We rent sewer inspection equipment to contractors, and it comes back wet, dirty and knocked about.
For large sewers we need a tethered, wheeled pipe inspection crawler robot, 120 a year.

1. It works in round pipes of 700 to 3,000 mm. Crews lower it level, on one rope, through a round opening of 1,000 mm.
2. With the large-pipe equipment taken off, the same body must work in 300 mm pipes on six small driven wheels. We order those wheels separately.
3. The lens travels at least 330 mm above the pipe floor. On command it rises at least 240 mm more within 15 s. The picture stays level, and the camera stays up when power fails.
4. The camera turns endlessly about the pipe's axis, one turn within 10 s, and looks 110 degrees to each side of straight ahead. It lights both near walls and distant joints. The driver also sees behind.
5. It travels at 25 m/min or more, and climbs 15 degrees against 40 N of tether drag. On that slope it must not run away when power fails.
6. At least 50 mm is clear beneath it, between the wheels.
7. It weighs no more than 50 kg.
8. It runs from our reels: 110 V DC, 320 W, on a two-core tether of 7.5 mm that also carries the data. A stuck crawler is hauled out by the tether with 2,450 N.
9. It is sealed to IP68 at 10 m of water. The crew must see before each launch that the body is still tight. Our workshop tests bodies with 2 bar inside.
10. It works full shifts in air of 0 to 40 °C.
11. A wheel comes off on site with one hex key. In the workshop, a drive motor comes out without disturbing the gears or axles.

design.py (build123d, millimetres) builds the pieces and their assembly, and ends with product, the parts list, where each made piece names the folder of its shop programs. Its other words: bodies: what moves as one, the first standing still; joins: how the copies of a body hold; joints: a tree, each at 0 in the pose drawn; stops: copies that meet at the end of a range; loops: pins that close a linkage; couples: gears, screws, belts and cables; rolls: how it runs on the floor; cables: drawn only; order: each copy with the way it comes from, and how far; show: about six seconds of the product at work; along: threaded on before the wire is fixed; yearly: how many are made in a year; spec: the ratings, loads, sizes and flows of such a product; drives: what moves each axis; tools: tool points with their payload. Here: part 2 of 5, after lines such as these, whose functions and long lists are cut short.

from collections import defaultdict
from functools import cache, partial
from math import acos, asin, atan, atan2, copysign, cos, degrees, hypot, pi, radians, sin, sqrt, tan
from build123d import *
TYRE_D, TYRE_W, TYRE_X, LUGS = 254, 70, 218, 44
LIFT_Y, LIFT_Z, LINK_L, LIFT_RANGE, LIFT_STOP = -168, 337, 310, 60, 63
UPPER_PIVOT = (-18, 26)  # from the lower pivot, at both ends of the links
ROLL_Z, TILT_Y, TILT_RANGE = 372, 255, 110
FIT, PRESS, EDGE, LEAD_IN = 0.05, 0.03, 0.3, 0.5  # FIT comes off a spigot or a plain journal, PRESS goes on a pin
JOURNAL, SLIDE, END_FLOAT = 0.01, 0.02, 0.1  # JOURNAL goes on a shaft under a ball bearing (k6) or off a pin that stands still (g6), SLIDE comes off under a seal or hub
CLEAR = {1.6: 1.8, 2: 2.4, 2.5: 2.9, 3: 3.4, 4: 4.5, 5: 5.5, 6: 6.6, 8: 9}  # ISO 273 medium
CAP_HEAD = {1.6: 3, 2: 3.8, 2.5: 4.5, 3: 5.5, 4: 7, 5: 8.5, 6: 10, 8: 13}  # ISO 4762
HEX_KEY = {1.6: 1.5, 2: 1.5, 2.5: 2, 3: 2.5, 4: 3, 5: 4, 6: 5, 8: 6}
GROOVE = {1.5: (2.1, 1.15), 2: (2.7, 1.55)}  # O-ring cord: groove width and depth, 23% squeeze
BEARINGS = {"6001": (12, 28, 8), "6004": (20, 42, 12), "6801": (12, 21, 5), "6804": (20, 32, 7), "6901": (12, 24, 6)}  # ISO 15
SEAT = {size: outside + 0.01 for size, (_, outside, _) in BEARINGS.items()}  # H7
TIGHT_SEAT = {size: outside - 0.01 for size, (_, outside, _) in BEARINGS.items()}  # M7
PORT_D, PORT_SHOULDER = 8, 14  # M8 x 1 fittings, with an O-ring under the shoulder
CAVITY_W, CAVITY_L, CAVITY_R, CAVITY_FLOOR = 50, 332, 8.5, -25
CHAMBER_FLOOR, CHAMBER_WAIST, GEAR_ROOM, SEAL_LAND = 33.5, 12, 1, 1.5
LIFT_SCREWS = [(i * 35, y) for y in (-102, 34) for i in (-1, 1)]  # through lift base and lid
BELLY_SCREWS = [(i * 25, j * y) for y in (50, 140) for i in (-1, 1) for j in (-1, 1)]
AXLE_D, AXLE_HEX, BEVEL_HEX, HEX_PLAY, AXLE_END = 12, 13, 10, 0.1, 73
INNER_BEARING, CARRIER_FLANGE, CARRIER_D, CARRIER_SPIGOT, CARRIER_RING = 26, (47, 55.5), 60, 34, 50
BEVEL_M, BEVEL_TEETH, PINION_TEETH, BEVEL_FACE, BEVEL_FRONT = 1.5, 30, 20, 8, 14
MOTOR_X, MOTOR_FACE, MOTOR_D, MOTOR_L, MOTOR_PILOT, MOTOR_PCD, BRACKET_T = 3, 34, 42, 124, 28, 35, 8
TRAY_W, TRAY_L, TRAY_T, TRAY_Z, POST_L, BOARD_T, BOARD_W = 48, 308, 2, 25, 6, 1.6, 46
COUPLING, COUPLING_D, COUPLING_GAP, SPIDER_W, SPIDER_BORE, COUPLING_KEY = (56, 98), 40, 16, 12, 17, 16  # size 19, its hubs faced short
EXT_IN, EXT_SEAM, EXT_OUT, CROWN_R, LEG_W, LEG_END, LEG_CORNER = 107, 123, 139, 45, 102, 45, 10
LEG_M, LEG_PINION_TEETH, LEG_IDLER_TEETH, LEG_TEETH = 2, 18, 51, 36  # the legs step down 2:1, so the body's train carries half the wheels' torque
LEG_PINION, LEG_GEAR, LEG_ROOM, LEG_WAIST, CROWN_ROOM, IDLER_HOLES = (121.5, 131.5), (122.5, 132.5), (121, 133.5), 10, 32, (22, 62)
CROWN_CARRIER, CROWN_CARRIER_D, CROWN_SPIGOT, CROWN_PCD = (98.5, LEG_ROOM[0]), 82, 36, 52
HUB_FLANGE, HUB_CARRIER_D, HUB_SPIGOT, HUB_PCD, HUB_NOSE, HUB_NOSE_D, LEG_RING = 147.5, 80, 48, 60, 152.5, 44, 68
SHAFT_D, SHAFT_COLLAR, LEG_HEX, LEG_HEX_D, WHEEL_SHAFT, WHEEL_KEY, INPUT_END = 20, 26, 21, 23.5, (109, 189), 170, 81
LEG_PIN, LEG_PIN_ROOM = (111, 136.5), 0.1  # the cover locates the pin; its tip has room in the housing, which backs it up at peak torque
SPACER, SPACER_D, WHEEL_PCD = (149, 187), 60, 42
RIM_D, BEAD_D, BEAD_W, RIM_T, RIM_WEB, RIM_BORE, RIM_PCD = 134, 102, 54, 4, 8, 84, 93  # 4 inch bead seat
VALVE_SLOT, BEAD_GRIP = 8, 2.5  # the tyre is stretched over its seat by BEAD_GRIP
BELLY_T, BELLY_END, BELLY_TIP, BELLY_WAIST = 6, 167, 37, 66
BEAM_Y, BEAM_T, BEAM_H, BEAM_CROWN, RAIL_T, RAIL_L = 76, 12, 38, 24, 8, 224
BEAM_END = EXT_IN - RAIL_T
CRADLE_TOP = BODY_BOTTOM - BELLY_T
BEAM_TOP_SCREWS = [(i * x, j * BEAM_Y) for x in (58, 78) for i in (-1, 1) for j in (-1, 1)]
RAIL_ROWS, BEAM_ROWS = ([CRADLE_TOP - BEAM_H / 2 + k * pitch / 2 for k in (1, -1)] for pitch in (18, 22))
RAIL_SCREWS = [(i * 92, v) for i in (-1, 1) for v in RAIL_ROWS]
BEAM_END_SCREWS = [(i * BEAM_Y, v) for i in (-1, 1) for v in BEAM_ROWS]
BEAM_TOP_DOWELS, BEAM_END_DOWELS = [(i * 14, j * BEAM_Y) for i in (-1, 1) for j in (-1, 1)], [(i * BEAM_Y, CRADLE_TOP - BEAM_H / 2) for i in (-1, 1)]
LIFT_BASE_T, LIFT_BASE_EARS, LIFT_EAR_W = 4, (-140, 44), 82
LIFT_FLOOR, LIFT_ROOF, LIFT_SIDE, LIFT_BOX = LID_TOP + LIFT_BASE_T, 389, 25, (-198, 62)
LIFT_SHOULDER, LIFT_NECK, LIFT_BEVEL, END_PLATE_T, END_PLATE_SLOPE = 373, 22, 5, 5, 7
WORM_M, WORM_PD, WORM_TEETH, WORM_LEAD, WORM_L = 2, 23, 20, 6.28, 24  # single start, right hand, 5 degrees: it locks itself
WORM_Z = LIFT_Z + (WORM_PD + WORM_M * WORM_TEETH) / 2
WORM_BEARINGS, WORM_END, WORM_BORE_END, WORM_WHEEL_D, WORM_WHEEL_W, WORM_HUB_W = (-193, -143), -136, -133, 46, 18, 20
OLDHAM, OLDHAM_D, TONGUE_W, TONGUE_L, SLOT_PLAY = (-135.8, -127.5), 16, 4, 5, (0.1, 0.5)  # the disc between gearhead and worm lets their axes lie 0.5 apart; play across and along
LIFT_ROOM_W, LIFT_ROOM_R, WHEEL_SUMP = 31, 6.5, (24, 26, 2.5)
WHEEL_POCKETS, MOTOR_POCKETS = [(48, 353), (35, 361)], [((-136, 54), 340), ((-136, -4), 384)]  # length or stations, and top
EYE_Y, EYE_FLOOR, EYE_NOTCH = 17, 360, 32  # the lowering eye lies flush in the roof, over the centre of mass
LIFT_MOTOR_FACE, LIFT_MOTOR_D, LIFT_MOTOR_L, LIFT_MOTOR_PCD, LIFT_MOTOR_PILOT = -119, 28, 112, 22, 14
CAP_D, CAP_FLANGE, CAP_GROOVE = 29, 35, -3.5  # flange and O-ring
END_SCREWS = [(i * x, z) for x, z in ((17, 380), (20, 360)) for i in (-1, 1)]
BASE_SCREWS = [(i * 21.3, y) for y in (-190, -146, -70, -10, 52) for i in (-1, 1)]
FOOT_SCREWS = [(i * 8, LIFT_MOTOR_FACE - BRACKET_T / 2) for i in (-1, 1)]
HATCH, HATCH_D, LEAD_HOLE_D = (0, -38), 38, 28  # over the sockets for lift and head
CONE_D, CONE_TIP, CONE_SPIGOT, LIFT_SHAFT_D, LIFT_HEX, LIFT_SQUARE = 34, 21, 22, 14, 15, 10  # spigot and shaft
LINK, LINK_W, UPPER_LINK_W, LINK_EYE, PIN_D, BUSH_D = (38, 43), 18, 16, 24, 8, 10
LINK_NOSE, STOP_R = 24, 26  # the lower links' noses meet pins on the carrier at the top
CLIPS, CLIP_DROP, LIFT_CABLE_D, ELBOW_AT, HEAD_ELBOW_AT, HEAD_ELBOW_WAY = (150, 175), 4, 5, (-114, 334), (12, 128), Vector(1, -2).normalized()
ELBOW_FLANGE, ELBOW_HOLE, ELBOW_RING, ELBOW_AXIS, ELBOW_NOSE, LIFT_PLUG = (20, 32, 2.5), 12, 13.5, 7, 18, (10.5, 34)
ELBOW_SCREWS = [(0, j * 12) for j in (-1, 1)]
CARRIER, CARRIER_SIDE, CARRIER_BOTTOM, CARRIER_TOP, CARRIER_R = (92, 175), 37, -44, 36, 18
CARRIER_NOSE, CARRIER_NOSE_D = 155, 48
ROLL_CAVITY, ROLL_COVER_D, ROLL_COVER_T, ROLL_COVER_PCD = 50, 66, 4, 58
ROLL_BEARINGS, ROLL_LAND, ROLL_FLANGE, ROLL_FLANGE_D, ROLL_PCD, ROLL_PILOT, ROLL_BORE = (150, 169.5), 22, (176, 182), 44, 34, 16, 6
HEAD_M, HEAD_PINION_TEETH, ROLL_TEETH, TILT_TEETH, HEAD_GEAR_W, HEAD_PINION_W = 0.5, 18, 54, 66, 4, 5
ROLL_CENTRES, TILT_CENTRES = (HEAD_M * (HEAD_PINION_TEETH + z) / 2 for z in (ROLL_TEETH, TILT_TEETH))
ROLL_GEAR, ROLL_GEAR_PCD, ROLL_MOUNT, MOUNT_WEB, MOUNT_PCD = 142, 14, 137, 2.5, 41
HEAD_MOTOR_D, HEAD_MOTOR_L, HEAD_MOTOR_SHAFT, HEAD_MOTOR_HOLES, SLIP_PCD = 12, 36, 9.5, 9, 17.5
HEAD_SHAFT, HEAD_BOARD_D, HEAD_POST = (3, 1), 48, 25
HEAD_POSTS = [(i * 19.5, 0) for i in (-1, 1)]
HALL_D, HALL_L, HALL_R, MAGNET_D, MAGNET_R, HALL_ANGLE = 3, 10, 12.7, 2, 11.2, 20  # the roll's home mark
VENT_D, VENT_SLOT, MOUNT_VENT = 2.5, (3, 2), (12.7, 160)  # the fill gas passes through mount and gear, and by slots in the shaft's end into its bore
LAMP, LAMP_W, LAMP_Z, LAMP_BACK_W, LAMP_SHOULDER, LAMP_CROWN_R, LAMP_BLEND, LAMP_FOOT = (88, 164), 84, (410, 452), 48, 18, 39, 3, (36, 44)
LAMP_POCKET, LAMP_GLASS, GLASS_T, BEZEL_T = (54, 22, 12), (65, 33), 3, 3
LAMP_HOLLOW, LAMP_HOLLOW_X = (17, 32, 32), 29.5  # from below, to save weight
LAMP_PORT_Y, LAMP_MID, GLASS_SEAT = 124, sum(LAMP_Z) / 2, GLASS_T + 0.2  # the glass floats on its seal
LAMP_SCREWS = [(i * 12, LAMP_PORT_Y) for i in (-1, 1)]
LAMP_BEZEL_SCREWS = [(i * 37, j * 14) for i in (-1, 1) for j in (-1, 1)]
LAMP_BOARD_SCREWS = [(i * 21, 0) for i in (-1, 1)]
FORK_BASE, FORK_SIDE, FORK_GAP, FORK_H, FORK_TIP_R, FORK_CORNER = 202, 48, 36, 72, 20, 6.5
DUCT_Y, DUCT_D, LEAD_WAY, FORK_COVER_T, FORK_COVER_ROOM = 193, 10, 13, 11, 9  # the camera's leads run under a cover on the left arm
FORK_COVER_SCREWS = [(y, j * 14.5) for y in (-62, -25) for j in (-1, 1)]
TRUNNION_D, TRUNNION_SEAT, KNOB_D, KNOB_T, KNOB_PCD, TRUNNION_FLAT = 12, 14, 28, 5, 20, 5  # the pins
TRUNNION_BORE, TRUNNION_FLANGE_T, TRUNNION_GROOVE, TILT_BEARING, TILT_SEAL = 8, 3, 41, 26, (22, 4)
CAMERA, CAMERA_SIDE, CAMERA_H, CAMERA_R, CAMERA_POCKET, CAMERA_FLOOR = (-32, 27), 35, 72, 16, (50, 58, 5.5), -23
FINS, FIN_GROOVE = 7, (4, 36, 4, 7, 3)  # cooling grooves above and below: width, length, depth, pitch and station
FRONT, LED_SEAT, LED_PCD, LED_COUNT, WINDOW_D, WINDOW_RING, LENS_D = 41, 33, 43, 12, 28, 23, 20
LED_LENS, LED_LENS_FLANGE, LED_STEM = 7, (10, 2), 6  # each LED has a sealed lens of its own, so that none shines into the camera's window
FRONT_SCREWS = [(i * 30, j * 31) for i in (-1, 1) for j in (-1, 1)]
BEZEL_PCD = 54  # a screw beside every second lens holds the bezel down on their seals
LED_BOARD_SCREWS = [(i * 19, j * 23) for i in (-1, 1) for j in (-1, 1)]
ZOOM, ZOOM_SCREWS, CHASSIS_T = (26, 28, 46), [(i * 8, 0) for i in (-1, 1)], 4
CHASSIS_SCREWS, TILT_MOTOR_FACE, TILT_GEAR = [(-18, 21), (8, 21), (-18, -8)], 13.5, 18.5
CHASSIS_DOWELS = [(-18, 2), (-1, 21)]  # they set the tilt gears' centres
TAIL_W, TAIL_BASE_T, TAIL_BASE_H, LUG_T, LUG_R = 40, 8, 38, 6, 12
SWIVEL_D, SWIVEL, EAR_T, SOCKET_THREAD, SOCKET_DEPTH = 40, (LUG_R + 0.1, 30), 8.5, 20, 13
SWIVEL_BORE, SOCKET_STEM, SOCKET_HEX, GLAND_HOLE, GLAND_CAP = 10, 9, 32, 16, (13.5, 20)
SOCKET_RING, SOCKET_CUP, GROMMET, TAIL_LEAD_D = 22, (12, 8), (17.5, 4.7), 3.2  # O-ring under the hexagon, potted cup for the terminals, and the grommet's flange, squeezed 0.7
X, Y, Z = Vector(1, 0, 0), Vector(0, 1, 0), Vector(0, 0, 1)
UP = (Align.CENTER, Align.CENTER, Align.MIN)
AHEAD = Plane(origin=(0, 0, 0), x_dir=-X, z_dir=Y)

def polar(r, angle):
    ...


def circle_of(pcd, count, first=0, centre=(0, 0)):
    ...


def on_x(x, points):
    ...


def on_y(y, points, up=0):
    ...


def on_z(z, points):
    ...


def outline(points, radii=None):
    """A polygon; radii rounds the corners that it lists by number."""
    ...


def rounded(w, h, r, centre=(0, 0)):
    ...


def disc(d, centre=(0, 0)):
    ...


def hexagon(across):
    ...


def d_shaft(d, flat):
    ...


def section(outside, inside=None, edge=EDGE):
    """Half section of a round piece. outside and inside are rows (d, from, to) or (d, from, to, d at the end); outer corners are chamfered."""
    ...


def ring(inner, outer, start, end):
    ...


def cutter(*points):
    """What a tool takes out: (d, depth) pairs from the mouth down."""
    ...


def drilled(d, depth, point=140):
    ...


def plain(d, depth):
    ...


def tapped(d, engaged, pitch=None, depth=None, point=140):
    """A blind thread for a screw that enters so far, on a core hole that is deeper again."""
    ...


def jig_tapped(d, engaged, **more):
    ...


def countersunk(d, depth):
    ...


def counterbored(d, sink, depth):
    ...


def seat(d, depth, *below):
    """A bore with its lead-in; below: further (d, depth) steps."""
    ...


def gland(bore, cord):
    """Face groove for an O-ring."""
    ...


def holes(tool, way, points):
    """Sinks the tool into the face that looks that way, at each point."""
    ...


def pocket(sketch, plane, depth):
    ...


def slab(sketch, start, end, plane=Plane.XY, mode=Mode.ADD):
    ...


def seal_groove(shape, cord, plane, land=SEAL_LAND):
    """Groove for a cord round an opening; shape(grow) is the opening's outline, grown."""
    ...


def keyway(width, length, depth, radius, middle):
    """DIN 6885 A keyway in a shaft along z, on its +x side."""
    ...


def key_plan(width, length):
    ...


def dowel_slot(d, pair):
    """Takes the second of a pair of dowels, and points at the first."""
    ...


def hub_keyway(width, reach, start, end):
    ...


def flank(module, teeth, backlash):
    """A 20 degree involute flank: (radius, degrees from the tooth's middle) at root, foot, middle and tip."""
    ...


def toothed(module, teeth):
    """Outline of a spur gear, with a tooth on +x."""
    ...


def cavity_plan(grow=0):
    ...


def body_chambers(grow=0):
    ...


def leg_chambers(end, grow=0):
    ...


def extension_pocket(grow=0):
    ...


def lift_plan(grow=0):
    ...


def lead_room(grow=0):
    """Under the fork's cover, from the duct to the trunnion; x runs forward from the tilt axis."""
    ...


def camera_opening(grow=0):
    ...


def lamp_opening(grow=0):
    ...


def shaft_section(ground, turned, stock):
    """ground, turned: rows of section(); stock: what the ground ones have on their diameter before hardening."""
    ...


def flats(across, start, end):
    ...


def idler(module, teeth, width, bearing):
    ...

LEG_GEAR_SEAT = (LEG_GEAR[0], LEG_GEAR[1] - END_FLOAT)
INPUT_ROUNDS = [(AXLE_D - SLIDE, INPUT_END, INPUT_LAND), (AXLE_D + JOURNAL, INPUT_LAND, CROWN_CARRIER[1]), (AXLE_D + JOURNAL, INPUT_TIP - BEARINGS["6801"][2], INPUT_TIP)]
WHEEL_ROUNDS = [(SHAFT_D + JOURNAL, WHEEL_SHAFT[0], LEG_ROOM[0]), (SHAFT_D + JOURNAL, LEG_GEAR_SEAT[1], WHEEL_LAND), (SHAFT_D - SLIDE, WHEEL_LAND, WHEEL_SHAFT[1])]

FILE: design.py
@cache
def make_input_shaft(stock=0):
    """The leg's pinion is cut on it, between its two bearings."""
    with BuildPart() as shaft:
        revolve(shaft_section(INPUT_ROUNDS, [(16, CROWN_CARRIER[1], LEG_PINION[0]), (20, *LEG_PINION), (14.5, LEG_PINION[1], INPUT_ROUNDS[-1][1])], stock), Axis.Z)
        slab(toothed(LEG_M, LEG_PINION_TEETH), *LEG_PINION)
        keyway(4, COUPLING_KEY, 2.5, AXLE_D / 2, COUPLING[1] - COUPLING_KEY / 2)
    return shaft.part


@cache
def make_wheel_shaft(stock=0):
    with BuildPart() as shaft:
        revolve(shaft_section(WHEEL_ROUNDS, [(SHAFT_COLLAR, LEG_ROOM[0], LEG_GEAR[0]), (LEG_HEX_D, *LEG_GEAR_SEAT)], stock), Axis.Z)
        flats(LEG_HEX, *LEG_GEAR_SEAT)
        keyway(6, 25, 3.5, SHAFT_D / 2, WHEEL_KEY)
        holes(tapped(8, 12.5), Z, [(0, 0, WHEEL_SHAFT[1])])
    return shaft.part


@cache
def make_leg_gear():
    with BuildPart() as gear:
        slab(toothed(LEG_M, LEG_TEETH), *LEG_GEAR)
        slab(hexagon(LEG_HEX), *LEG_GEAR, mode=Mode.SUBTRACT)
    return gear.part


@cache
def make_leg_idler():
    d, pcd = IDLER_HOLES
    with BuildPart() as gear:
        add(idler(LEG_M, LEG_IDLER_TEETH, LEG_GEAR, "6001"))
        holes(plain(d, LEG_GEAR[1] - LEG_GEAR[0]), Z, on_z(LEG_GEAR[1], circle_of(pcd, 6, 30)))
    return gear.part


@cache
def make_leg_idler_pin():
    shoulder = LEG_GEAR[1] - BEARINGS["6001"][2]
    with BuildPart() as pin:
        revolve(section([(AXLE_D + PRESS, LEG_PIN[0], LEG_ROOM[0]), (16, LEG_ROOM[0], shoulder), (AXLE_D - JOURNAL, shoulder, LEG_ROOM[1]), (AXLE_D - LEG_PIN_ROOM, LEG_ROOM[1], LEG_PIN[1])]), Axis.Z)
    return pin.part


@cache
def make_belly_plate():
    half = [(BELLY_TIP, -BELLY_END), (EXT_IN - 0.5, -BELLY_WAIST), (EXT_IN - 0.5, BELLY_WAIST), (BELLY_TIP, BELLY_END)]
    with BuildPart() as plate:
        slab(outline(half + [(-x, y) for x, y in half[::-1]], dict.fromkeys(range(8), 12)), 0, BELLY_T)
        holes(countersunk(6, BELLY_T), -Z, on_z(0, BELLY_SCREWS))
        holes(countersunk(6, BELLY_T), Z, on_z(BELLY_T, BEAM_TOP_SCREWS))
        holes(plain(6, BELLY_T), Z, on_z(BELLY_T, BEAM_TOP_DOWELS[:2]))
        for pair in (BEAM_TOP_DOWELS[::2], BEAM_TOP_DOWELS[1::2]):
            slab(dowel_slot(6, pair), 0, BELLY_T, mode=Mode.SUBTRACT)
    return plate.part


@cache
def make_beam():
    """Its top edge lies on y = 0."""
    with BuildPart() as beam:
        with BuildSketch(Plane.XY.offset(-BEAM_T / 2)):
            with BuildLine():
                Polyline((-BEAM_END, -BEAM_H), (-BEAM_END, 0), (BEAM_END, 0), (BEAM_END, -BEAM_H))
                ThreePointArc((BEAM_END, -BEAM_H), (0, -BEAM_CROWN), (-BEAM_END, -BEAM_H))
            make_face()
        extrude(amount=BEAM_T, dir=Z)
        holes(jig_tapped(6, 10), Y, [(x, 0, 0) for x, _ in BEAM_TOP_SCREWS[::2]])
        holes(drilled(6, 8, 118), Y, [(x, 0, 0) for x, _ in BEAM_TOP_DOWELS[::2]])
        for k in (-1, 1):
            holes(jig_tapped(6, 8), X * k, [(k * BEAM_END, v - CRADLE_TOP, 0) for v in BEAM_ROWS])
            holes(drilled(6, 7, 118), X * k, [(k * BEAM_END, -BEAM_H / 2, 0)])
    return beam.part


@cache
def make_rail():
    with BuildPart() as rail:
        low = CRADLE_TOP - BEAM_H
        slab(outline([(-RAIL_L / 2, low), (RAIL_L / 2, low), (RAIL_L / 2, CRADLE_TOP), (-RAIL_L / 2, CRADLE_TOP)], {0: 10, 1: 10, 2: 4, 3: 4}), BEAM_END, EXT_IN)
        holes(countersunk(6, RAIL_T), Z, on_z(EXT_IN, BEAM_END_SCREWS))
        holes(plain(CLEAR[6], RAIL_T), Z, on_z(EXT_IN, RAIL_SCREWS))
        holes(plain(6, RAIL_T), Z, on_z(EXT_IN, BEAM_END_DOWELS[:1]))
        slab(dowel_slot(6, BEAM_END_DOWELS), BEAM_END, EXT_IN, mode=Mode.SUBTRACT)
    return rail.part


# ---------------------------------------------------------------- wheels

WHEEL_SCREWS, RIM_SCREWS = circle_of(WHEEL_PCD, 4, 45), circle_of(RIM_PCD, 6, 30)
BEAD = (TYRE_X - BEAD_W / 2, TYRE_X + BEAD_W / 2)


@cache
def make_hub_spacer():
    start, end = SPACER
    with BuildPart() as spacer:
        revolve(section([(SPACER_D - 3, start, start + 1.5, SPACER_D), (SPACER_D, start + 1.5, end)], [(HUB_NOSE_D + 1, start, HUB_NOSE + 1), (SHAFT_D, HUB_NOSE + 1, end)], LEAD_IN), Axis.Z)
        hub_keyway(6, SHAFT_D / 2 + 2.8, start, end)
        holes(tapped(6, 12), Z, on_z(end, WHEEL_SCREWS))
    return spacer.part


@cache
def make_rim():
    start, web = SPACER[1], SPACER[1] + RIM_WEB
    with BuildPart() as rim:
        revolve(section([(RIM_D, start, BEAD[0]), (BEAD_D, BEAD[0], BEAD[1])], edge=LEAD_IN), Axis.Z)
        holes(seat(RIM_BORE, BEAD[1] - web), Z, [(0, 0, BEAD[1])])
        holes(seat(SHAFT_D, WHEEL_SHAFT[1] - start, (CLEAR[8], RIM_WEB)), -Z, [(0, 0, start)])
        holes(plain(CLEAR[6], RIM_WEB), -Z, on_z(start, WHEEL_SCREWS))
        holes(tapped(5, 8), Z, on_z(BEAD[1], RIM_SCREWS))
        with Locations((BEAD_D / 2, 0, TYRE_X - VALVE_SLOT / 2)):
            Box(BEAD_D - RIM_BORE + 4, VALVE_SLOT, BEAD_W, align=UP, mode=Mode.SUBTRACT)
    return rim.part


@cache
def make_rim_ring():
    with BuildPart() as flange:
        slab(disc(RIM_D) - disc(RIM_BORE - 6), 0, RIM_T)
        holes(plain(CLEAR[5], RIM_T), Z, on_z(RIM_T, RIM_SCREWS))
    return flange.part


# ---------------------------------------------------------------- lift

def lift_section():
    half = [(LIFT_SIDE, LIFT_FLOOR), (LIFT_SIDE, LIFT_SHOULDER), (LIFT_NECK, LIFT_SHOULDER + LIFT_SIDE - LIFT_NECK), (LIFT_NECK, LIFT_ROOF - LIFT_BEVEL), (LIFT_NECK - LIFT_BEVEL, LIFT_ROOF)]
    return outline(half + [(-x, z) for x, z in half[::-1]])


UPPER_Y, UPPER_Z = LIFT_Y + UPPER_PIVOT[0], LIFT_Z + UPPER_PIVOT[1]
LIFT_LAND = 0.9
ELBOW = Plane(origin=(LIFT_SIDE, *ELBOW_AT), x_dir=Z, z_dir=X).location
HEAD_ELBOW = Plane(origin=(-HEAD_ELBOW_AT[0], CARRIER_BOTTOM, HEAD_ELBOW_AT[1]), x_dir=(-HEAD_ELBOW_WAY.X, 0, HEAD_ELBOW_WAY.Y), z_dir=-Y).location  # on the carrier


def elbow_screws(place, height=0):
    return [(place * Pos(x, y, height)).position for x, y in ELBOW_SCREWS]


@cache
def make_lift_housing():
    """Worm gearbox and motor case in one, open below."""
    floor, notch = Plane(origin=Z * LIFT_FLOOR, x_dir=-X, z_dir=-Z), EYE_Y - EYE_NOTCH / 2
    with BuildPart() as housing:
        slab(lift_section(), *LIFT_BOX, AHEAD)
        for length, top in WHEEL_POCKETS:
            pocket(rounded(LIFT_ROOM_W, length, LIFT_ROOM_R, (0, LIFT_Y)), floor, top - LIFT_FLOOR)
        for (start, end), top in MOTOR_POCKETS:
            pocket(rounded(LIFT_ROOM_W, end - start, CAVITY_R, (0, (start + end) / 2)), floor, top - LIFT_FLOOR)
        pocket(rounded(EYE_NOTCH, 2 * (LIFT_BOX[1] - notch), CAVITY_R, (0, LIFT_BOX[1])), Plane.XY.offset(LIFT_ROOF), LIFT_ROOF - EYE_FLOOR)
        holes(tapped(6, 11), Z, [(0, EYE_Y, EYE_FLOOR)])
        seal_groove(lift_plan, 1.5, floor, LIFT_LAND)
        holes(tapped(3, 6), -Z, on_z(LIFT_FLOOR, BASE_SCREWS))
        holes(seat(SEAT["6001"], WORM_BEARINGS[1] - LIFT_BOX[0], (23, WORM_BORE_END - LIFT_BOX[0])), -Y, [(0, LIFT_BOX[0], WORM_Z)])
        holes(tapped(3, 5), -Y, on_y(LIFT_BOX[0], END_SCREWS))
        for k in (-1, 1):
            holes(seat(CONE_SPIGOT, LIFT_SIDE), X * k, [(k * LIFT_SIDE, LIFT_Y, LIFT_Z)])
            holes(tapped(6, 6), X * k, [(k * LIFT_SIDE, UPPER_Y, UPPER_Z)])
        holes(plain(ELBOW_HOLE, LIFT_SIDE), X, [ELBOW.position])
        holes(tapped(3, 5.5), X, elbow_screws(ELBOW))
    return housing.part


@cache
def make_lift_base():
    (start, end), (rear, front), ear = LIFT_BOX, LIFT_BASE_EARS, LIFT_EAR_W / 2
    half = [(LIFT_SIDE + 1, start), (LIFT_SIDE + 1, rear - 15), (ear, rear), (ear, front), (LIFT_SIDE + 1, end)]
    with BuildPart() as base:
        slab(outline(half + [(-x, y) for x, y in half[::-1]], dict.fromkeys(range(10), 4)), 0, LIFT_BASE_T)
        holes(countersunk(3, LIFT_BASE_T), -Z, on_z(0, BASE_SCREWS))
        holes(countersunk(4, LIFT_BASE_T), -Z, on_z(0, FOOT_SCREWS))
        holes(plain(CLEAR[4], LIFT_BASE_T), -Z, on_z(0, LIFT_SCREWS))
        holes(plain(LEAD_HOLE_D, LIFT_BASE_T), -Z, on_z(0, [HATCH]))
        pocket(rounded(*WHEEL_SUMP[:2], LIFT_ROOM_R, (0, LIFT_Y)), Plane.XY.offset(LIFT_BASE_T), WHEEL_SUMP[2])
    return base.part


@cache
def make_end_plate():
    """Clamps the worm cap; z runs back from the housing."""
    drop = END_PLATE_SLOPE * tan(radians(30))
    with BuildPart() as plate:
        slab(lift_section(), 0, END_PLATE_T)
        slab(outline([(LIFT_FLOOR, END_PLATE_T - drop), (LIFT_FLOOR + END_PLATE_SLOPE, END_PLATE_T), (LIFT_FLOOR, END_PLATE_T)]), -LIFT_SIDE, LIFT_SIDE, Plane.YZ, Mode.SUBTRACT)
        holes(cutter((CAP_FLANGE + 0.5, 0), (CAP_FLANGE + 0.5, 2), (CAP_D + 2, 2), (CAP_D + 2, END_PLATE_T)), -Z, [(0, WORM_Z, 0)])
        holes(plain(CLEAR[3], END_PLATE_T), Z, on_z(END_PLATE_T, END_SCREWS))
    return plate.part


@cache
def make_worm_cap():
    """z runs back from the housing."""
    spigot, bore, (width, depth) = LIFT_BOX[0] - WORM_BEARINGS[0] + END_FLOAT, BEARINGS["6001"][1], GROOVE[1.5]
    with BuildPart() as cap:
        revolve(section([(bore - FIT, spigot, 0), (CAP_FLANGE, 0, 2), (CAP_D, 2, END_PLATE_T + 1)]), Axis.Z)
        revolve(ring(bore - 2 * depth, bore + 1, CAP_GROOVE, CAP_GROOVE + width), Axis.Z, mode=Mode.SUBTRACT)
        holes(plain(22, 1), -Z, [(0, 0, spigot)])
    return cap.part


WORM_TIP, WORM_ROOT, WORM_NECK = WORM_PD + 2 * WORM_M, WORM_PD - 2.4 * WORM_M, 16
SLOT_W, SLOT_L = TONGUE_W + SLOT_PLAY[0], TONGUE_L + SLOT_PLAY[1]
WORM_GAP = WORM_LEAD / 2 + 0.1  # at the pitch line, with backlash


def worm_blank():
    bore, width = BEARINGS["6001"][0] + JOURNAL, BEARINGS["6001"][2]
    start, end, tip = (y - LIFT_Y for y in (*WORM_BEARINGS, WORM_END))
    with BuildPart() as blank:
        revolve(section([(bore, start, start + width), (WORM_NECK, start + width, -WORM_L / 2), (WORM_TIP, -WORM_L / 2, WORM_L / 2), (WORM_NECK, WORM_L / 2, end - width), (bore, end - width, tip)]), Axis.Z)
    return blank.part


@cache
def make_worm():
    """About the wheel's centre plane, with a gap on +x there."""
    half = lambda d: WORM_GAP / 2 + (d - WORM_PD) / 2 * tan(radians(20))
    gap = Plane.XZ * outline([(d / 2, k * half(d)) for d, k in ((WORM_ROOT, -1), (WORM_TIP + 0.4, -1), (WORM_TIP + 0.4, 1), (WORM_ROOT, 1))])
    turn = Solid.sweep(gap.face(), Wire([Edge.make_helix(WORM_LEAD, WORM_LEAD, WORM_PD / 2)]), is_frenet=True)
    with BuildPart() as worm:
        add(worm_blank())
        for k in range(-3, 3):
            add(Pos(0, 0, k * WORM_LEAD) * turn, mode=Mode.SUBTRACT)
        with Locations((0, 0, WORM_END - LIFT_Y - SLOT_L)):
            Box(SLOT_W, WORM_TIP, SLOT_L, align=UP, mode=Mode.SUBTRACT)
    return worm.part


@cache
def make_oldham_disc():
    """On the worm's axis: its tongue slides in the worm's slot, and the gearhead's tongue in its own slot."""
    start, end = (y - LIFT_Y for y in OLDHAM)
    with BuildPart() as coupling:
        revolve(section([(OLDHAM_D, start - TONGUE_L, end)]), Axis.Z)
        with Locations(*[(k * (TONGUE_W + OLDHAM_D) / 2, 0, start - TONGUE_L) for k in (-1, 1)]):
            Box(OLDHAM_D, OLDHAM_D, TONGUE_L, align=UP, mode=Mode.SUBTRACT)
        with Locations((0, 0, end - SLOT_L)):
            Box(OLDHAM_D, SLOT_W, SLOT_L, align=UP, mode=Mode.SUBTRACT)
    return coupling.part


LIFT_SHAFT_END = LINK[1] - 0.2
LIFT_ROUNDS = [(LIFT_SHAFT_D - FIT, *sorted((k * WORM_HUB_W / 2, k * LIFT_SHAFT_END))) for k in (-1, 1)]


@cache
def make_lift_shaft(stock=0):
    with BuildPart() as shaft:
        revolve(shaft_section(LIFT_ROUNDS, [(17, -WORM_HUB_W / 2, WORM_HUB_W / 2)], stock), Axis.Z)
        flats(LIFT_HEX, -WORM_HUB_W / 2, WORM_HUB_W / 2)
        square = [(i * (LIFT_SQUARE - FIT) / 2, j * (LIFT_SQUARE - FIT) / 2) for i, j in ((-1, -1), (1, -1), (1, 1), (-1, 1))]
        for k in (-1, 1):
            slab(disc(2 * LIFT_SHAFT_D) - outline(square), *sorted((k * LINK[0], k * LIFT_SHAFT_END)), mode=Mode.SUBTRACT)
            holes(tapped(5, 9), Z * k, [(0, 0, k * LIFT_SHAFT_END)])
    return shaft.part


CONE_GROOVE, SPIGOT_GROOVE = LIFT_SIDE + 5, LIFT_SIDE - 4


@cache
def make_lift_cone():
    start, end, (width, depth) = WORM_HUB_W / 2 + END_FLOAT, LINK[0] - END_FLOAT, GROOVE[1.5]
    with BuildPart() as cone:
        revolve(section([(CONE_SPIGOT + PRESS, start, LIFT_SIDE), (CONE_D, LIFT_SIDE, LIFT_SIDE + 2), (CONE_D, LIFT_SIDE + 2, end, CONE_TIP)], [(LIFT_SHAFT_D, start, end)]), Axis.Z)
        revolve(ring(LIFT_SHAFT_D - 1, LIFT_SHAFT_D + 2 * depth, CONE_GROOVE, CONE_GROOVE + width), Axis.Z, mode=Mode.SUBTRACT)
        revolve(ring(CONE_SPIGOT - 2 * depth, CONE_SPIGOT + 1, SPIGOT_GROOVE, SPIGOT_GROOVE + width), Axis.Z, mode=Mode.SUBTRACT)
    return cone.part


@cache
def make_lift_motor_bracket():
    """About the worm's axis; z runs forward to the gearhead's face."""
    foot = LIFT_FLOOR - WORM_Z
    with BuildPart() as bracket:
        slab(outline([(-15, foot), (15, foot), (15, 15), (-15, 15)], {2: 4, 3: 4}), 0, BRACKET_T)
        holes(seat(LIFT_MOTOR_PILOT, BRACKET_T), Z, [(0, 0, BRACKET_T)])
        holes(countersunk(3, BRACKET_T), -Z, on_z(0, circle_of(LIFT_MOTOR_PCD, 4, 45)))
        holes(jig_tapped(4, 8), -Y, [(x, foot, BRACKET_T / 2) for x, _ in FOOT_SCREWS])
    return bracket.part


def link_plan(width, eye, nose=0):
    with BuildSketch() as sketch:
        with Locations(((LINK_L + nose) / 2, 0)):
            SlotCenterToCenter(LINK_L + nose, width)
        if eye > width:
            Circle(eye / 2)
            fillet(sketch.vertices().filter_by_position(Axis.X, 1, eye / 2 - 1), 20)
    return sketch.sketch


@cache
def make_lower_link():
    thickness = LINK[1] - LINK[0]
    with BuildPart() as link:
        slab(link_plan(LINK_W, LINK_EYE, LINK_NOSE), 0, thickness)
        Box(LIFT_SQUARE, LIFT_SQUARE, thickness, align=UP, mode=Mode.SUBTRACT)
        holes(plain(BUSH_D, thickness), Z, [(LINK_L, 0, thickness)])
        holes(plain(3, thickness), Z, [(u, -CLIP_DROP, thickness) for u in CLIPS])  # M3
    return link.part


@cache
def make_upper_link():
    thickness = LINK[1] - LINK[0]
    with BuildPart() as link:
        slab(link_plan(UPPER_LINK_W, UPPER_LINK_W), 0, thickness)
        holes(plain(BUSH_D, thickness), Z, [(u, 0, thickness) for u in (0, LINK_L)])
    return link.part

# ---------------------------------------------------------------- camera carrier, lamp and head
# Pieces on the roll axis have z forward along it, y up and x to the left.

CARRIER_PIVOTS = [(LIFT_Y + LINK_L, LIFT_Z), (UPPER_Y + LINK_L, UPPER_Z)]
STOP_PIN = circle_of(2 * STOP_R, 1, LIFT_STOP + degrees(asin((LINK_W + PIN_D - FIT) / 2 / STOP_R)), CARRIER_PIVOTS[0])
MOUNT_SCREWS, ROLL_COVER_SCREWS = [polar(MOUNT_PCD / 2, a) for a in (90, 215, 325)], circle_of(ROLL_COVER_PCD, 4, 45)
ROLL_SCREWS, ROLL_GEAR_SCREWS, SLIP_SCREWS = circle_of(ROLL_PCD, 4, 45), circle_of(ROLL_GEAR_PCD, 3, 90), circle_of(SLIP_PCD, 3, 90)
KNOB_SCREWS, ROLL_VENTS = circle_of(KNOB_PCD, 3), circle_of(ROLL_GEAR_PCD, 3, 30)


@cache
def make_camera_carrier():
    (start, end), (first, last) = CARRIER, ROLL_BEARINGS
    with BuildPart() as carrier:
        corners = [(-CARRIER_SIDE, CARRIER_BOTTOM), (CARRIER_SIDE, CARRIER_BOTTOM), (CARRIER_SIDE, CARRIER_TOP), (-CARRIER_SIDE, CARRIER_TOP)]
        slab(outline(corners, {0: 4, 1: 4, 2: CARRIER_R, 3: CARRIER_R}), start, CARRIER_NOSE)
        slab(disc(CARRIER_NOSE_D), CARRIER_NOSE, end)
        holes(seat(ROLL_CAVITY, first - start), -Z, [(0, 0, start)])
        holes(seat(SEAT["6804"], last - first, (30, end - first - 1), (ROLL_LAND + 1, end - first)), -Z, [(0, 0, first)])
        holes(jig_tapped(3, 5), -Z, on_z(first, MOUNT_SCREWS))
        holes(tapped(3, 6), -Z, on_z(start, ROLL_COVER_SCREWS))
        for k in (-1, 1):
            holes(jig_tapped(6, 6), X * k, [(k * CARRIER_SIDE, z - ROLL_Z, y) for y, z in CARRIER_PIVOTS + STOP_PIN])
        holes(jig_tapped(4, 6), Y, [(x, CARRIER_TOP, y) for x, y in LAMP_SCREWS])
        holes(drilled(6.5, 16, 118), Y, [(0, CARRIER_TOP, LAMP_PORT_Y)])
        holes(drilled(ELBOW_HOLE, 28, 118), -Y, [HEAD_ELBOW.position])
        holes(jig_tapped(3, 5.5), -Y, elbow_screws(HEAD_ELBOW))
    return carrier.part


ROLL_COVER_GROOVE = CARRIER[0] + 1.5


@cache
def make_roll_cover():
    face, (width, depth) = CARRIER[0] - ROLL_COVER_T, GROOVE[1.5]
    with BuildPart() as cover:
        revolve(section([(ROLL_COVER_D, face, CARRIER[0]), (ROLL_CAVITY - FIT, CARRIER[0], CARRIER[0] + 5)], edge=LEAD_IN), Axis.Z)
        revolve(ring(ROLL_CAVITY - 2 * depth, ROLL_CAVITY + 1, ROLL_COVER_GROOVE, ROLL_COVER_GROOVE + width), Axis.Z, mode=Mode.SUBTRACT)
        holes(plain(ROLL_CAVITY - 8, 3), Z, [(0, 0, CARRIER[0] + 5)])
        holes(plain(PORT_D, ROLL_COVER_T + 5), -Z, [(0, 0, face)])  # M8 x 1, for the head's fill valve
        holes(countersunk(3, ROLL_COVER_T), -Z, on_z(face, ROLL_COVER_SCREWS))
    return cover.part


@cache
def make_roll_spacer():
    _, outer, width = BEARINGS["6804"]
    start, end = ROLL_BEARINGS[0] + width, ROLL_BEARINGS[1] - width
    with BuildPart() as spacer:
        revolve(section([(outer - 0.1, start, end)], [(outer - 4, start, end)]), Axis.Z)
    return spacer.part


ROLL_SHAFT_END = ROLL_BEARINGS[0] - 1.5


@cache
def make_roll_shaft():
    start, end = ROLL_FLANGE
    with BuildPart() as shaft:
        revolve(section([(BEARINGS["6804"][0] + JOURNAL, ROLL_SHAFT_END, ROLL_BEARINGS[1]), (ROLL_LAND, ROLL_BEARINGS[1], start), (ROLL_FLANGE_D, start, end), (ROLL_PILOT - FIT, end, end + 3)],
                        [(ROLL_BORE, ROLL_SHAFT_END, end + 3)]), Axis.Z)
        holes(plain(4, end - start), Z, on_z(end, ROLL_SCREWS))  # M4
        holes(tapped(2.5, 4.3), -Z, on_z(ROLL_SHAFT_END, ROLL_GEAR_SCREWS))
        with BuildSketch(Plane.XY.offset(ROLL_SHAFT_END)):
            for x, y in ROLL_VENTS:
                SlotCenterPoint((x / 2, y / 2), (x, y), VENT_SLOT[0])
        extrude(amount=VENT_SLOT[1], mode=Mode.SUBTRACT)
    return shaft.part


@cache
def make_roll_gear():
    end = ROLL_BEARINGS[0] - END_FLOAT
    with BuildPart() as gear:
        slab(toothed(HEAD_M, ROLL_TEETH), ROLL_GEAR, ROLL_GEAR + HEAD_GEAR_W)
        slab(disc(23.5), ROLL_GEAR, end)
        holes(seat(BEARINGS["6804"][0] + FIT, end - ROLL_SHAFT_END, (ROLL_BORE, end - ROLL_GEAR)), Z, [(0, 0, end)])
        holes(counterbored(2.5, 2.7, ROLL_SHAFT_END - ROLL_GEAR), -Z, on_z(ROLL_GEAR, ROLL_GEAR_SCREWS))
        holes(plain(VENT_D, ROLL_SHAFT_END - ROLL_GEAR), -Z, on_z(ROLL_GEAR, ROLL_VENTS))
        holes(drilled(MAGNET_D, MAGNET_D), -Z, on_z(ROLL_GEAR, [polar(MAGNET_R, HALL_ANGLE)]))
    return gear.part


def head_motor_screws(centres):
    return [(k * HEAD_MOTOR_HOLES / 2, -centres) for k in (-1, 1)]


@cache
def make_roll_mount():
    """Carries the roll motor and the slip ring, and clamps the rear bearing."""
    end = ROLL_BEARINGS[0]
    with BuildPart() as mount:
        revolve(section([(ROLL_CAVITY - 0.1, ROLL_MOUNT, end)]), Axis.Z)
        holes(seat(29.5, end - ROLL_MOUNT - MOUNT_WEB, (8, end - ROLL_MOUNT)), Z, [(0, 0, end)])
        with Locations((0, -ROLL_CAVITY / 2, ROLL_MOUNT + MOUNT_WEB)):
            Box(14, ROLL_CAVITY / 2, end - ROLL_MOUNT, align=UP, mode=Mode.SUBTRACT)
        holes(plain(CLEAR[3], end - ROLL_MOUNT), -Z, on_z(ROLL_MOUNT, MOUNT_SCREWS))
        holes(jig_tapped(3, 6), -Z, on_z(ROLL_MOUNT, HEAD_POSTS))
        holes(plain(2, MOUNT_WEB), -Z, on_z(ROLL_MOUNT, SLIP_SCREWS))  # M2
        holes(plain(CLEAR[1.6], MOUNT_WEB), -Z, on_z(ROLL_MOUNT, head_motor_screws(ROLL_CENTRES)))
        holes(plain(4, MOUNT_WEB), -Z, [(0, -ROLL_CENTRES, ROLL_MOUNT)])
        holes(plain(HALL_D + 0.1, MOUNT_WEB), -Z, on_z(ROLL_MOUNT, [polar(HALL_R, HALL_ANGLE)]))
        holes(plain(VENT_D + 1, MOUNT_WEB), -Z, on_z(ROLL_MOUNT, [polar(*MOUNT_VENT)]))
    return mount.part


@cache
def make_head_pinion():
    with BuildPart() as pinion:
        slab(toothed(HEAD_M, HEAD_PINION_TEETH), 0, HEAD_PINION_W)
        slab(d_shaft(*HEAD_SHAFT), 0, HEAD_PINION_W, mode=Mode.SUBTRACT)
    return pinion.part


def head_board_plan():
    with BuildSketch() as sketch:
        Circle(HEAD_BOARD_D / 2)
        with Locations((0, -ROLL_CENTRES - 5)):
            SlotOverall(HEAD_MOTOR_D + 12, HEAD_MOTOR_D + 2, rotation=90, mode=Mode.SUBTRACT)
        with Locations((0, HEAD_BOARD_D / 2 + 2.5)):  # the leads lie in this gap as the board goes in
            Rectangle(HEAD_BOARD_D, 14, mode=Mode.SUBTRACT)
    return sketch.sketch


@cache
def make_head_board():
    with BuildPart() as board:
        slab(head_board_plan(), 0, BOARD_T)
        holes(plain(3.2, BOARD_T), Z, on_z(BOARD_T, HEAD_POSTS))
    return board.part


@cache
def make_lamp_housing():
    (start, end), (bottom, top), half = LAMP, LAMP_Z, LAMP_W / 2
    front, (w, h, depth) = Plane(origin=(0, end, LAMP_MID), x_dir=-X, z_dir=Y), LAMP_POCKET
    centre, foot = start + 12 + LAMP_CROWN_R, ROLL_Z + CARRIER_TOP
    with BuildPart() as lamp:
        plan = [(-LAMP_BACK_W / 2, start), (LAMP_BACK_W / 2, start), (half, start + LAMP_SHOULDER), (half, end), (-half, end), (-half, start + LAMP_SHOULDER)]
        slab(outline(plan, {0: 6, 1: 6, 2: 12, 5: 12}), bottom, top)
        fillet(lamp.edges().group_by(Axis.Z)[0].sort_by(Axis.Y)[:-1], LAMP_BLEND)
        slope = [(LAMP_CROWN_R, top), (LAMP_CROWN_R + top - bottom, bottom), (LAMP_W, bottom), (LAMP_W, top)]
        revolve(Plane(origin=(0, centre, 0), x_dir=-X, z_dir=Y) * outline(slope), Axis((0, centre, 0), Z), 180, mode=Mode.SUBTRACT)
        for k in (-1, 1):
            slab(outline([(k * r, z) for r, z in slope]), centre, end, AHEAD, Mode.SUBTRACT)
        slab(rounded(*LAMP_FOOT, 6, (0, LAMP_PORT_Y)), foot, bottom)
        for k in (-1, 1):
            slab(rounded(*LAMP_HOLLOW[:2], 6.5, (k * LAMP_HOLLOW_X, LAMP_PORT_Y + 4)), bottom, bottom + LAMP_HOLLOW[2], mode=Mode.SUBTRACT)
        pocket(rounded(LAMP_GLASS[0] + 0.4, LAMP_GLASS[1] + 0.4, 8.2), front, GLASS_SEAT)
        pocket(lamp_opening(), front, depth)
        seal_groove(lamp_opening, 1.5, front.offset(-GLASS_T), 1.2)
        holes(tapped(3, 6), Y, on_y(end, LAMP_BEZEL_SCREWS, LAMP_MID))
        holes(tapped(3, 4.4), Y, on_y(end - depth, LAMP_BOARD_SCREWS, LAMP_MID))
        holes(drilled(8, end - depth - LAMP_PORT_Y + 2), Y, [(0, end - depth, LAMP_MID)])
        holes(drilled(6, LAMP_MID - foot + 1), -Z, [(0, LAMP_PORT_Y, foot)])
        holes(gland(9, 1.5), -Z, [(0, LAMP_PORT_Y, foot)])
        holes(counterbored(4, top - foot - 24, top - foot), Z, on_z(top, LAMP_SCREWS))
    return lamp.part


@cache
def make_lamp_bezel():
    with BuildPart() as bezel:
        slab(rounded(LAMP_W, LAMP_Z[1] - LAMP_Z[0], LAMP_BLEND) - lamp_opening(1), 0, BEZEL_T)
        holes(plain(CLEAR[3], BEZEL_T), Z, on_z(BEZEL_T, LAMP_BEZEL_SCREWS))
    return bezel.part


@cache
def make_lamp_board():
    with BuildPart() as board:
        slab(lamp_opening(-0.5), 0, BOARD_T)
        holes(plain(3.2, BOARD_T), Z, on_z(BOARD_T, LAMP_BOARD_SCREWS))
    return board.part


@cache
def make_fork():
    """About the tilt axis, y forward."""
    rear, base, duct, half = ROLL_FLANGE[1] - TILT_Y, FORK_BASE - TILT_Y, DUCT_Y - TILT_Y, FORK_H / 2
    with BuildPart() as fork:
        with BuildSketch(Plane.YZ):
            line = Vector(base, half)
            touch = polar(FORK_TIP_R, degrees(atan2(line.Y, line.X) - acos(FORK_TIP_R / line.length)))
            add(outline([(rear, -half), (base, -half), (touch[0], -touch[1]), touch, (base, half), (rear, half)], {0: 4, 1: 30, 4: 30, 5: 4}))
            Circle(FORK_TIP_R)
        extrude(amount=FORK_SIDE, both=True)
        slab(rounded(2 * FORK_GAP, 200, FORK_CORNER, (0, base + 100)), -half, half, mode=Mode.SUBTRACT)
        holes(seat(ROLL_PILOT, 3.5, (ROLL_PILOT - 1, duct + DUCT_D / 2 + 0.5 - rear)), -Y, [(0, rear, 0)])
        holes(drilled(DUCT_D, FORK_SIDE - 2), -X, [(-FORK_SIDE, duct, 0)])
        holes(gland(20, 1.5), -Y, [(0, rear, 0)])
        holes(counterbored(4, base - rear - 10, base - rear), Y, on_y(base, ROLL_SCREWS))
        for k in (-1, 1):
            holes(seat(TRUNNION_SEAT, FORK_SIDE), X * k, [(k * FORK_SIDE, 0, 0)])
            holes(tapped(3, 5), X * k, on_x(k * FORK_SIDE, KNOB_SCREWS))
        holes(tapped(3, 5), -X, on_x(-FORK_SIDE, FORK_COVER_SCREWS))
    return fork.part


@cache
def make_fork_cover():
    """x runs forward from the tilt axis, z out from the arm."""
    rear, face = ROLL_FLANGE[1] - TILT_Y, Plane(origin=(0, 0, 0), x_dir=X, z_dir=-Z)
    with BuildPart() as cover:
        slab(disc(2 * FORK_TIP_R) + outline([(rear, -FORK_TIP_R), (0, -FORK_TIP_R), (0, FORK_TIP_R), (rear, FORK_TIP_R)], {0: 8, 3: 8}), 0, FORK_COVER_T)
        chamfer(cover.edges().group_by(Axis.Z)[-1], 1)
        pocket(lead_room(), face, FORK_COVER_ROOM)
        seal_groove(lead_room, 1.5, face, 1.2)
        holes(countersunk(3, FORK_COVER_T), Z, on_z(FORK_COVER_T, FORK_COVER_SCREWS))
    return cover.part


TRUNNION_SHOULDER = TILT_BEARING + BEARINGS["6801"][2] + END_FLOAT / 2


def trunnion(flange, tip, bore=0):
    """The flanged pin of both trunnions, in the active part. It slides into its bearing, and its shoulder holds the camera between the arms."""
    rows = [(TRUNNION_D - JOURNAL, tip, TRUNNION_SHOULDER), (TRUNNION_SEAT - SLIDE, TRUNNION_SHOULDER, FORK_SIDE), (KNOB_D, FORK_SIDE, FORK_SIDE + flange)]
    revolve(section(rows, [(bore, tip, FORK_SIDE + flange)] if bore else None), Axis.Z)
    holes(plain(CLEAR[3], flange), Z, on_z(FORK_SIDE + flange, KNOB_SCREWS))


@cache
def make_drive_trunnion():
    with BuildPart() as pin:
        trunnion(KNOB_T, TILT_GEAR - 4)
        with Locations((TRUNNION_FLAT + 2, 0, TILT_GEAR - 4)):
            Box(4, TRUNNION_D, 4, align=UP, mode=Mode.SUBTRACT)
    return pin.part


@cache
def make_cable_trunnion():
    width, depth = GROOVE[1.5]
    with BuildPart() as pin:
        trunnion(TRUNNION_FLANGE_T, CAMERA_POCKET[0] / 2, TRUNNION_BORE)
        revolve(ring(TRUNNION_SEAT - 2 * depth, TRUNNION_SEAT + 1, TRUNNION_GROOVE, TRUNNION_GROOVE + width), Axis.Z, mode=Mode.SUBTRACT)
    return pin.part


@cache
def make_tilt_gear():
    with BuildPart() as gear:
        slab(toothed(HEAD_M, TILT_TEETH), TILT_GEAR, TILT_GEAR + HEAD_GEAR_W)
        slab(disc(20), TILT_GEAR - 4.5, TILT_GEAR)
        holes(seat(TRUNNION_D, HEAD_GEAR_W + 4.5), Z, [(0, 0, TILT_GEAR + HEAD_GEAR_W)])
        holes(plain(2.5, 6), X, [(10, 0, TILT_GEAR - 2.25)])  # M2.5
    return gear.part


def camera_face():
    return rounded(2 * CAMERA_SIDE, CAMERA_H, 4)


@cache
def make_camera_shell():
    """About the tilt axis, y forward."""
    (start, end), half = CAMERA, CAMERA_H / 2
    front, (width, length, depth, pitch, middle) = AHEAD.offset(end), FIN_GROOVE
    with BuildPart() as shell:
        slab(outline([(start, -half), (end, -half), (end, half), (start, half)], {0: CAMERA_R, 3: CAMERA_R}), -CAMERA_SIDE, CAMERA_SIDE, Plane.YZ)
        slab(camera_face(), start, end, AHEAD, Mode.INTERSECT)
        pocket(camera_opening(), front, end - CAMERA_FLOOR)
        seal_groove(camera_opening, 1.5, front, 1.2)
        holes(tapped(3, 9), Y, on_y(end, FRONT_SCREWS))
        holes(jig_tapped(3, 4), Y, on_y(CAMERA_FLOOR, CHASSIS_SCREWS))
        holes(drilled(3, 5, 118), Y, on_y(CAMERA_FLOOR, CHASSIS_DOWELS))
        for k in (-1, 1):
            holes(seat(*TILT_SEAL, (TIGHT_SEAT["6801"], CAMERA_SIDE - TILT_BEARING), (18, CAMERA_SIDE)), X * k, [(k * CAMERA_SIDE, 0, 0)])
            for j in range(FINS):
                pocket(key_plan(width, length), Plane(origin=((j - FINS // 2) * pitch, middle, k * half), x_dir=Y, z_dir=Z * k), depth)
    return shell.part


@cache
def make_camera_chassis():
    """Carries the zoom module and the tilt motor; about the tilt axis, y forward."""
    face, low = TILT_MOTOR_FACE, -TILT_CENTRES - HEAD_MOTOR_D / 2
    with BuildPart() as chassis:
        slab(outline([(22, -12), (22, 25), (-face - MOUNT_WEB, 25), (-face - MOUNT_WEB, low), (-8, low), (-8, -12)], {0: 3, 1: 4, 2: 3, 5: 4}), CAMERA_FLOOR, CAMERA_FLOOR + CHASSIS_T, AHEAD)
        slab(outline([(CAMERA_FLOOR, low), (8, low), (8, low + HEAD_MOTOR_D), (CAMERA_FLOOR, low + HEAD_MOTOR_D)]), face, face + MOUNT_WEB, Plane.YZ)
        holes(plain(CLEAR[3], CHASSIS_T), Y, on_y(CAMERA_FLOOR + CHASSIS_T, CHASSIS_SCREWS))
        holes(plain(3, CHASSIS_T), Y, on_y(CAMERA_FLOOR + CHASSIS_T, CHASSIS_DOWELS[:1]))
        pocket(dowel_slot(3, CHASSIS_DOWELS), Plane.XZ.offset(-CAMERA_FLOOR), CHASSIS_T)
        holes(countersunk(3, CHASSIS_T), -Y, on_y(CAMERA_FLOOR, ZOOM_SCREWS))
        holes(plain(4, MOUNT_WEB), X, [(face + MOUNT_WEB, 0, -TILT_CENTRES)])
        holes(plain(CLEAR[1.6], MOUNT_WEB), X, on_x(face + MOUNT_WEB, head_motor_screws(TILT_CENTRES)))
    return chassis.part


LEDS, BEZEL_SCREWS = circle_of(LED_PCD, LED_COUNT, 15), circle_of(BEZEL_PCD, LED_COUNT // 2)


@cache
def make_camera_front():
    """Holds the LEDs, their lenses and the window; z forward from the tilt axis."""
    flange, sunk = LED_LENS_FLANGE[0], LED_LENS_FLANGE[1] + GROOVE[1.5][1]
    with BuildPart() as front:
        slab(camera_face(), CAMERA[1], FRONT)
        slab(camera_opening(), CAMERA[1], LED_SEAT, mode=Mode.SUBTRACT)
        holes(seat(WINDOW_D + 0.4, GLASS_SEAT, (LENS_D + 1, FRONT - LED_SEAT)), Z, [(0, 0, FRONT)])
        holes(gland(WINDOW_RING, 1.5), Z, [(0, 0, FRONT - GLASS_T)])
        holes(cutter((flange, 0), (flange, sunk), (LED_STEM, sunk), (LED_STEM, FRONT - LED_SEAT)), Z, on_z(FRONT, LEDS))
        holes(tapped(3, 5), Z, on_z(FRONT, BEZEL_SCREWS))
        holes(plain(CLEAR[3], FRONT - CAMERA[1]), Z, on_z(FRONT, FRONT_SCREWS))
        holes(tapped(2, 3.4), -Z, on_z(LED_SEAT, LED_BOARD_SCREWS))
    return front.part


@cache
def make_camera_bezel():
    with BuildPart() as bezel:
        slab(camera_face() - disc(WINDOW_RING + 1), 0, BEZEL_T)
        holes(plain(LED_LENS + 0.5, BEZEL_T), Z, on_z(BEZEL_T, LEDS))
        holes(plain(CLEAR[3], BEZEL_T), Z, on_z(BEZEL_T, FRONT_SCREWS + BEZEL_SCREWS))
    return bezel.part


@cache
def make_led_board():
    with BuildPart() as board:
        slab(camera_opening(-0.5) - disc(LENS_D + 2), 0, BOARD_T)
        holes(plain(2.2, BOARD_T), Z, on_z(BOARD_T, LED_BOARD_SCREWS))
    return board.part


# ---------------------------------------------------------------- bought parts

def hex_socket(across, top, depth):
    slab(hexagon(across), top - depth, top, mode=Mode.SUBTRACT)


@cache
def make_cap_screw(d, length):
    with BuildPart() as screw:
        revolve(section([(0.8 * d, -length, 0.1 * d - length, d), (d, 0.1 * d - length, 0), (CAP_HEAD[d], 0, 0.9 * d), (CAP_HEAD[d], 0.9 * d, d, CAP_HEAD[d] - 0.2 * d)], edge=0), Axis.Z)
        hex_socket(HEX_KEY[d], d, 0.55 * d)
    return screw.part


@cache
def make_flat_screw(d, length):
    with BuildPart() as screw:
        revolve(section([(0.8 * d, -length, 0.1 * d - length, d), (d, 0.1 * d - length, -0.62 * d), (d, -0.62 * d, 0, 2.24 * d)], edge=0), Axis.Z)
        hex_socket({3: 2, 4: 2.5, 5: 3, 6: 4}[d], 0, 0.44 * d)
    return screw.part


@cache
def make_button_screw(d, length):
    with BuildPart() as screw:
        with BuildSketch(Plane.XZ):
            with BuildLine():
                Polyline((0.38 * d, 0.55 * d), (0, 0.55 * d), (0, -length), (0.4 * d, -length), (d / 2, 0.1 * d - length), (d / 2, 0), (0.95 * d, 0), (0.95 * d, 0.08 * d))
                RadiusArc((0.95 * d, 0.08 * d), (0.38 * d, 0.55 * d), -1.1 * d)
            make_face()
        revolve(axis=Axis.Z)
        hex_socket({3: 2, 4: 2.5, 5: 3}[d], 0.55 * d, 0.35 * d)
    return screw.part


@cache
def make_set_screw(d, length):
    with BuildPart() as screw:
        revolve(section([(0.78 * d, -length, 0.11 * d - length, d), (d, 0.11 * d - length, 0)], edge=0), Axis.Z)
        hex_socket(d / 2, 0, 0.4 * length)
    return screw.part


@cache
def make_ring(bore, outside, width, edge=0):
    """Washers, shims and bearing rings."""
    with BuildPart() as part:
        revolve(section([(outside, 0, width)], [(bore, 0, width)], edge), Axis.Z)
    return part.part


def make_inner_ring(bearing):
    bore, outside, width = BEARINGS[bearing]
    return make_ring(bore, bore + 0.32 * (outside - bore), width, EDGE)


def make_outer_ring(bearing):
    bore, outside, width = BEARINGS[bearing]
    return make_ring(bore + 0.345 * (outside - bore), outside, width, EDGE)


@cache
def make_lip_seal(shaft, outside, width):
    """Double-lip rotary seal, open toward -z."""
    with BuildPart() as seal:
        revolve(section([(outside, 0, width)], [(outside - 2, 0, 1), (shaft + 1, 1, 1.5, shaft - 0.2), (shaft - 0.2, 1.5, width - 1.2, shaft + 1.2), (shaft + 1.2, width - 1.2, width, shaft)], edge=0), Axis.Z)
    return seal.part


@cache
def make_o_ring(bore, cord):
    with BuildPart() as o_ring:
        Torus((bore + cord) / 2, cord / 2)
    return o_ring.part


def cord_ring(shape, cord, land=SEAL_LAND):
    """An O-ring as it lies in the groove round an opening."""
    path = shape(land + GROOVE[cord][0] / 2).face().outer_wire()
    with BuildPart() as o_ring:
        with BuildSketch(Plane(origin=path @ 0, z_dir=path % 0)) as round_cord:
            Circle(cord / 2)
        sweep(round_cord.sketch, path)
    return o_ring.part


def make_lid_seal():
    return cord_ring(cavity_plan, 2)


def make_gear_cover_seal():
    return cord_ring(body_chambers, 2)


def make_leg_seal():
    return cord_ring(lambda grow: leg_chambers(1, grow), 2)


def make_pocket_seal():
    return cord_ring(extension_pocket, 2)


def make_lift_seal():
    return cord_ring(lift_plan, 1.5, LIFT_LAND)


def make_camera_seal():
    return cord_ring(camera_opening, 1.5, 1.2)


def make_fork_cover_seal():
    return cord_ring(lead_room, 1.5, 1.2)


def make_lamp_seal():
    return cord_ring(lamp_opening, 1.5, 1.2)


@cache
def make_key(width, length):
    with BuildPart() as key:
        slab(key_plan(width, length), 0, width)
    return key.part


@cache
def make_dowel(d, length):
    with BuildPart() as pin:
        revolve(section([(d, 0, length)], edge=0.1 * d), Axis.Z)
    return pin.part


def make_e_clip():
    with BuildPart() as clip:
        slab(disc(14) - disc(7) - outline([(0, -2.9), (8, -4), (8, 4), (0, 2.9)]), 0, 0.9)
    return clip.part


def make_clinch_post():
    return make_ring(3, 4.2, POST_L)


@cache
def make_hex_post(d, across, length, thread, depth):
    """Male-female standoff."""
    with BuildPart() as post:
        slab(hexagon(across), 0, length)
        revolve(section([(d, -thread, 0.5)]), Axis.Z)
        holes(plain(d, depth), Z, [(0, 0, length)])
    return post.part


@cache
def make_lead_grommet():
    """The socket's stem squeezes its flange tight on the swivel's shoulder and round the lead; its flared mouth eases the lead's bend"""
    start, floor, (flange, thickness) = SWIVEL[0], SWIVEL[1] - SOCKET_DEPTH, GROMMET
    with BuildPart() as grommet:
        revolve(section([(SWIVEL_BORE + 0.15, start, floor), (flange, floor, floor + thickness)], [(SWIVEL_BORE - 2, start, floor, TAIL_LEAD_D), (TAIL_LEAD_D, floor, floor + thickness)]), Axis.Z)
    return grommet.part


@cache
def make_shoulder_screw():
    shoulder = LUG_T + 0.2
    with BuildPart() as screw:
        revolve(section([(6, -6, 0), (PIN_D - FIT, 0, shoulder), (13, shoulder, shoulder + 3)]), Axis.Z)
        hex_socket(4, shoulder + 3, 2.5)
    return screw.part


def make_link_bush():
    """z runs out from the face that it turns on."""
    start, end = END_FLOAT, END_FLOAT + 5.5
    with BuildPart() as bush:
        revolve(section([(15, start, 1), (BUSH_D + PRESS, 1, end)], [(PIN_D, start, end)], edge=0.2), Axis.Z)
    return bush.part


def bevel_gear(teeth, mate, front, back, hub_d, hub_end):
    """Straight bevel gear with its apex at the origin, its back toward +z and a gap on +x."""
    cone, reach = atan(teeth / mate), BEVEL_M * hypot(teeth, mate) / 2
    along, normal = Vector(sin(cone), 0, cos(cone)), Vector(cos(cone), 0, -sin(cone))
    toe, virtual = 1 - BEVEL_FACE / reach, teeth / cos(cone)
    tip, root = (along * reach + normal * h * BEVEL_M for h in (0.9, -1.6))
    side = [Vector(polar(r, 180 / virtual - a)) for r, a in flank(BEVEL_M, virtual, 0.2)]
    side = [along * reach + normal * (p.X - BEVEL_M * virtual / 2) + Y * p.Y for p in side]
    other = [Vector(p.X, -p.Y, p.Z) for p in side[::-1]]
    gap = lambda f: Wire([Edge.make_line(side[0] * f, side[1] * f), Edge.make_three_point_arc(*[p * f for p in side[1:]]), Edge.make_line(side[-1] * f, other[0] * f),
                          Edge.make_three_point_arc(*[p * f for p in other[:3]]), Edge.make_line(other[2] * f, other[3] * f), Edge.make_line(other[3] * f, side[0] * f)])
    blank = [(0, front), (root.X * toe - 0.5, front), *[(p.X, p.Z) for p in (root * toe, tip * toe, tip, root)], (root.X, back), (hub_d / 2, back), (hub_d / 2, hub_end), (0, hub_end)]
    revolve(Plane.XZ * outline(blank), Axis.Z)
    with PolarLocations(0, teeth):
        add(Solid.make_loft([gap(toe - 0.08), gap(1.08)], ruled=True), mode=Mode.SUBTRACT)


def make_bevel_wheel():
    with BuildPart() as wheel:
        bevel_gear(BEVEL_TEETH, PINION_TEETH, BEVEL_FRONT - MOTOR_X, 19, 17, INNER_BEARING - MOTOR_X)
        slab(Rot(0, 0, -180 / BEVEL_TEETH) * hexagon(BEVEL_HEX), 0, INNER_BEARING, mode=Mode.SUBTRACT)
    return wheel.part


PINION_FRONT = 16.5


def make_bevel_pinion():
    with BuildPart() as pinion:
        bevel_gear(PINION_TEETH, BEVEL_TEETH, PINION_FRONT, 24.5, 20, MOTOR_FACE - 2.5)
        slab(d_shaft(10, 4), 0, MOTOR_FACE, mode=Mode.SUBTRACT)
    return pinion.part
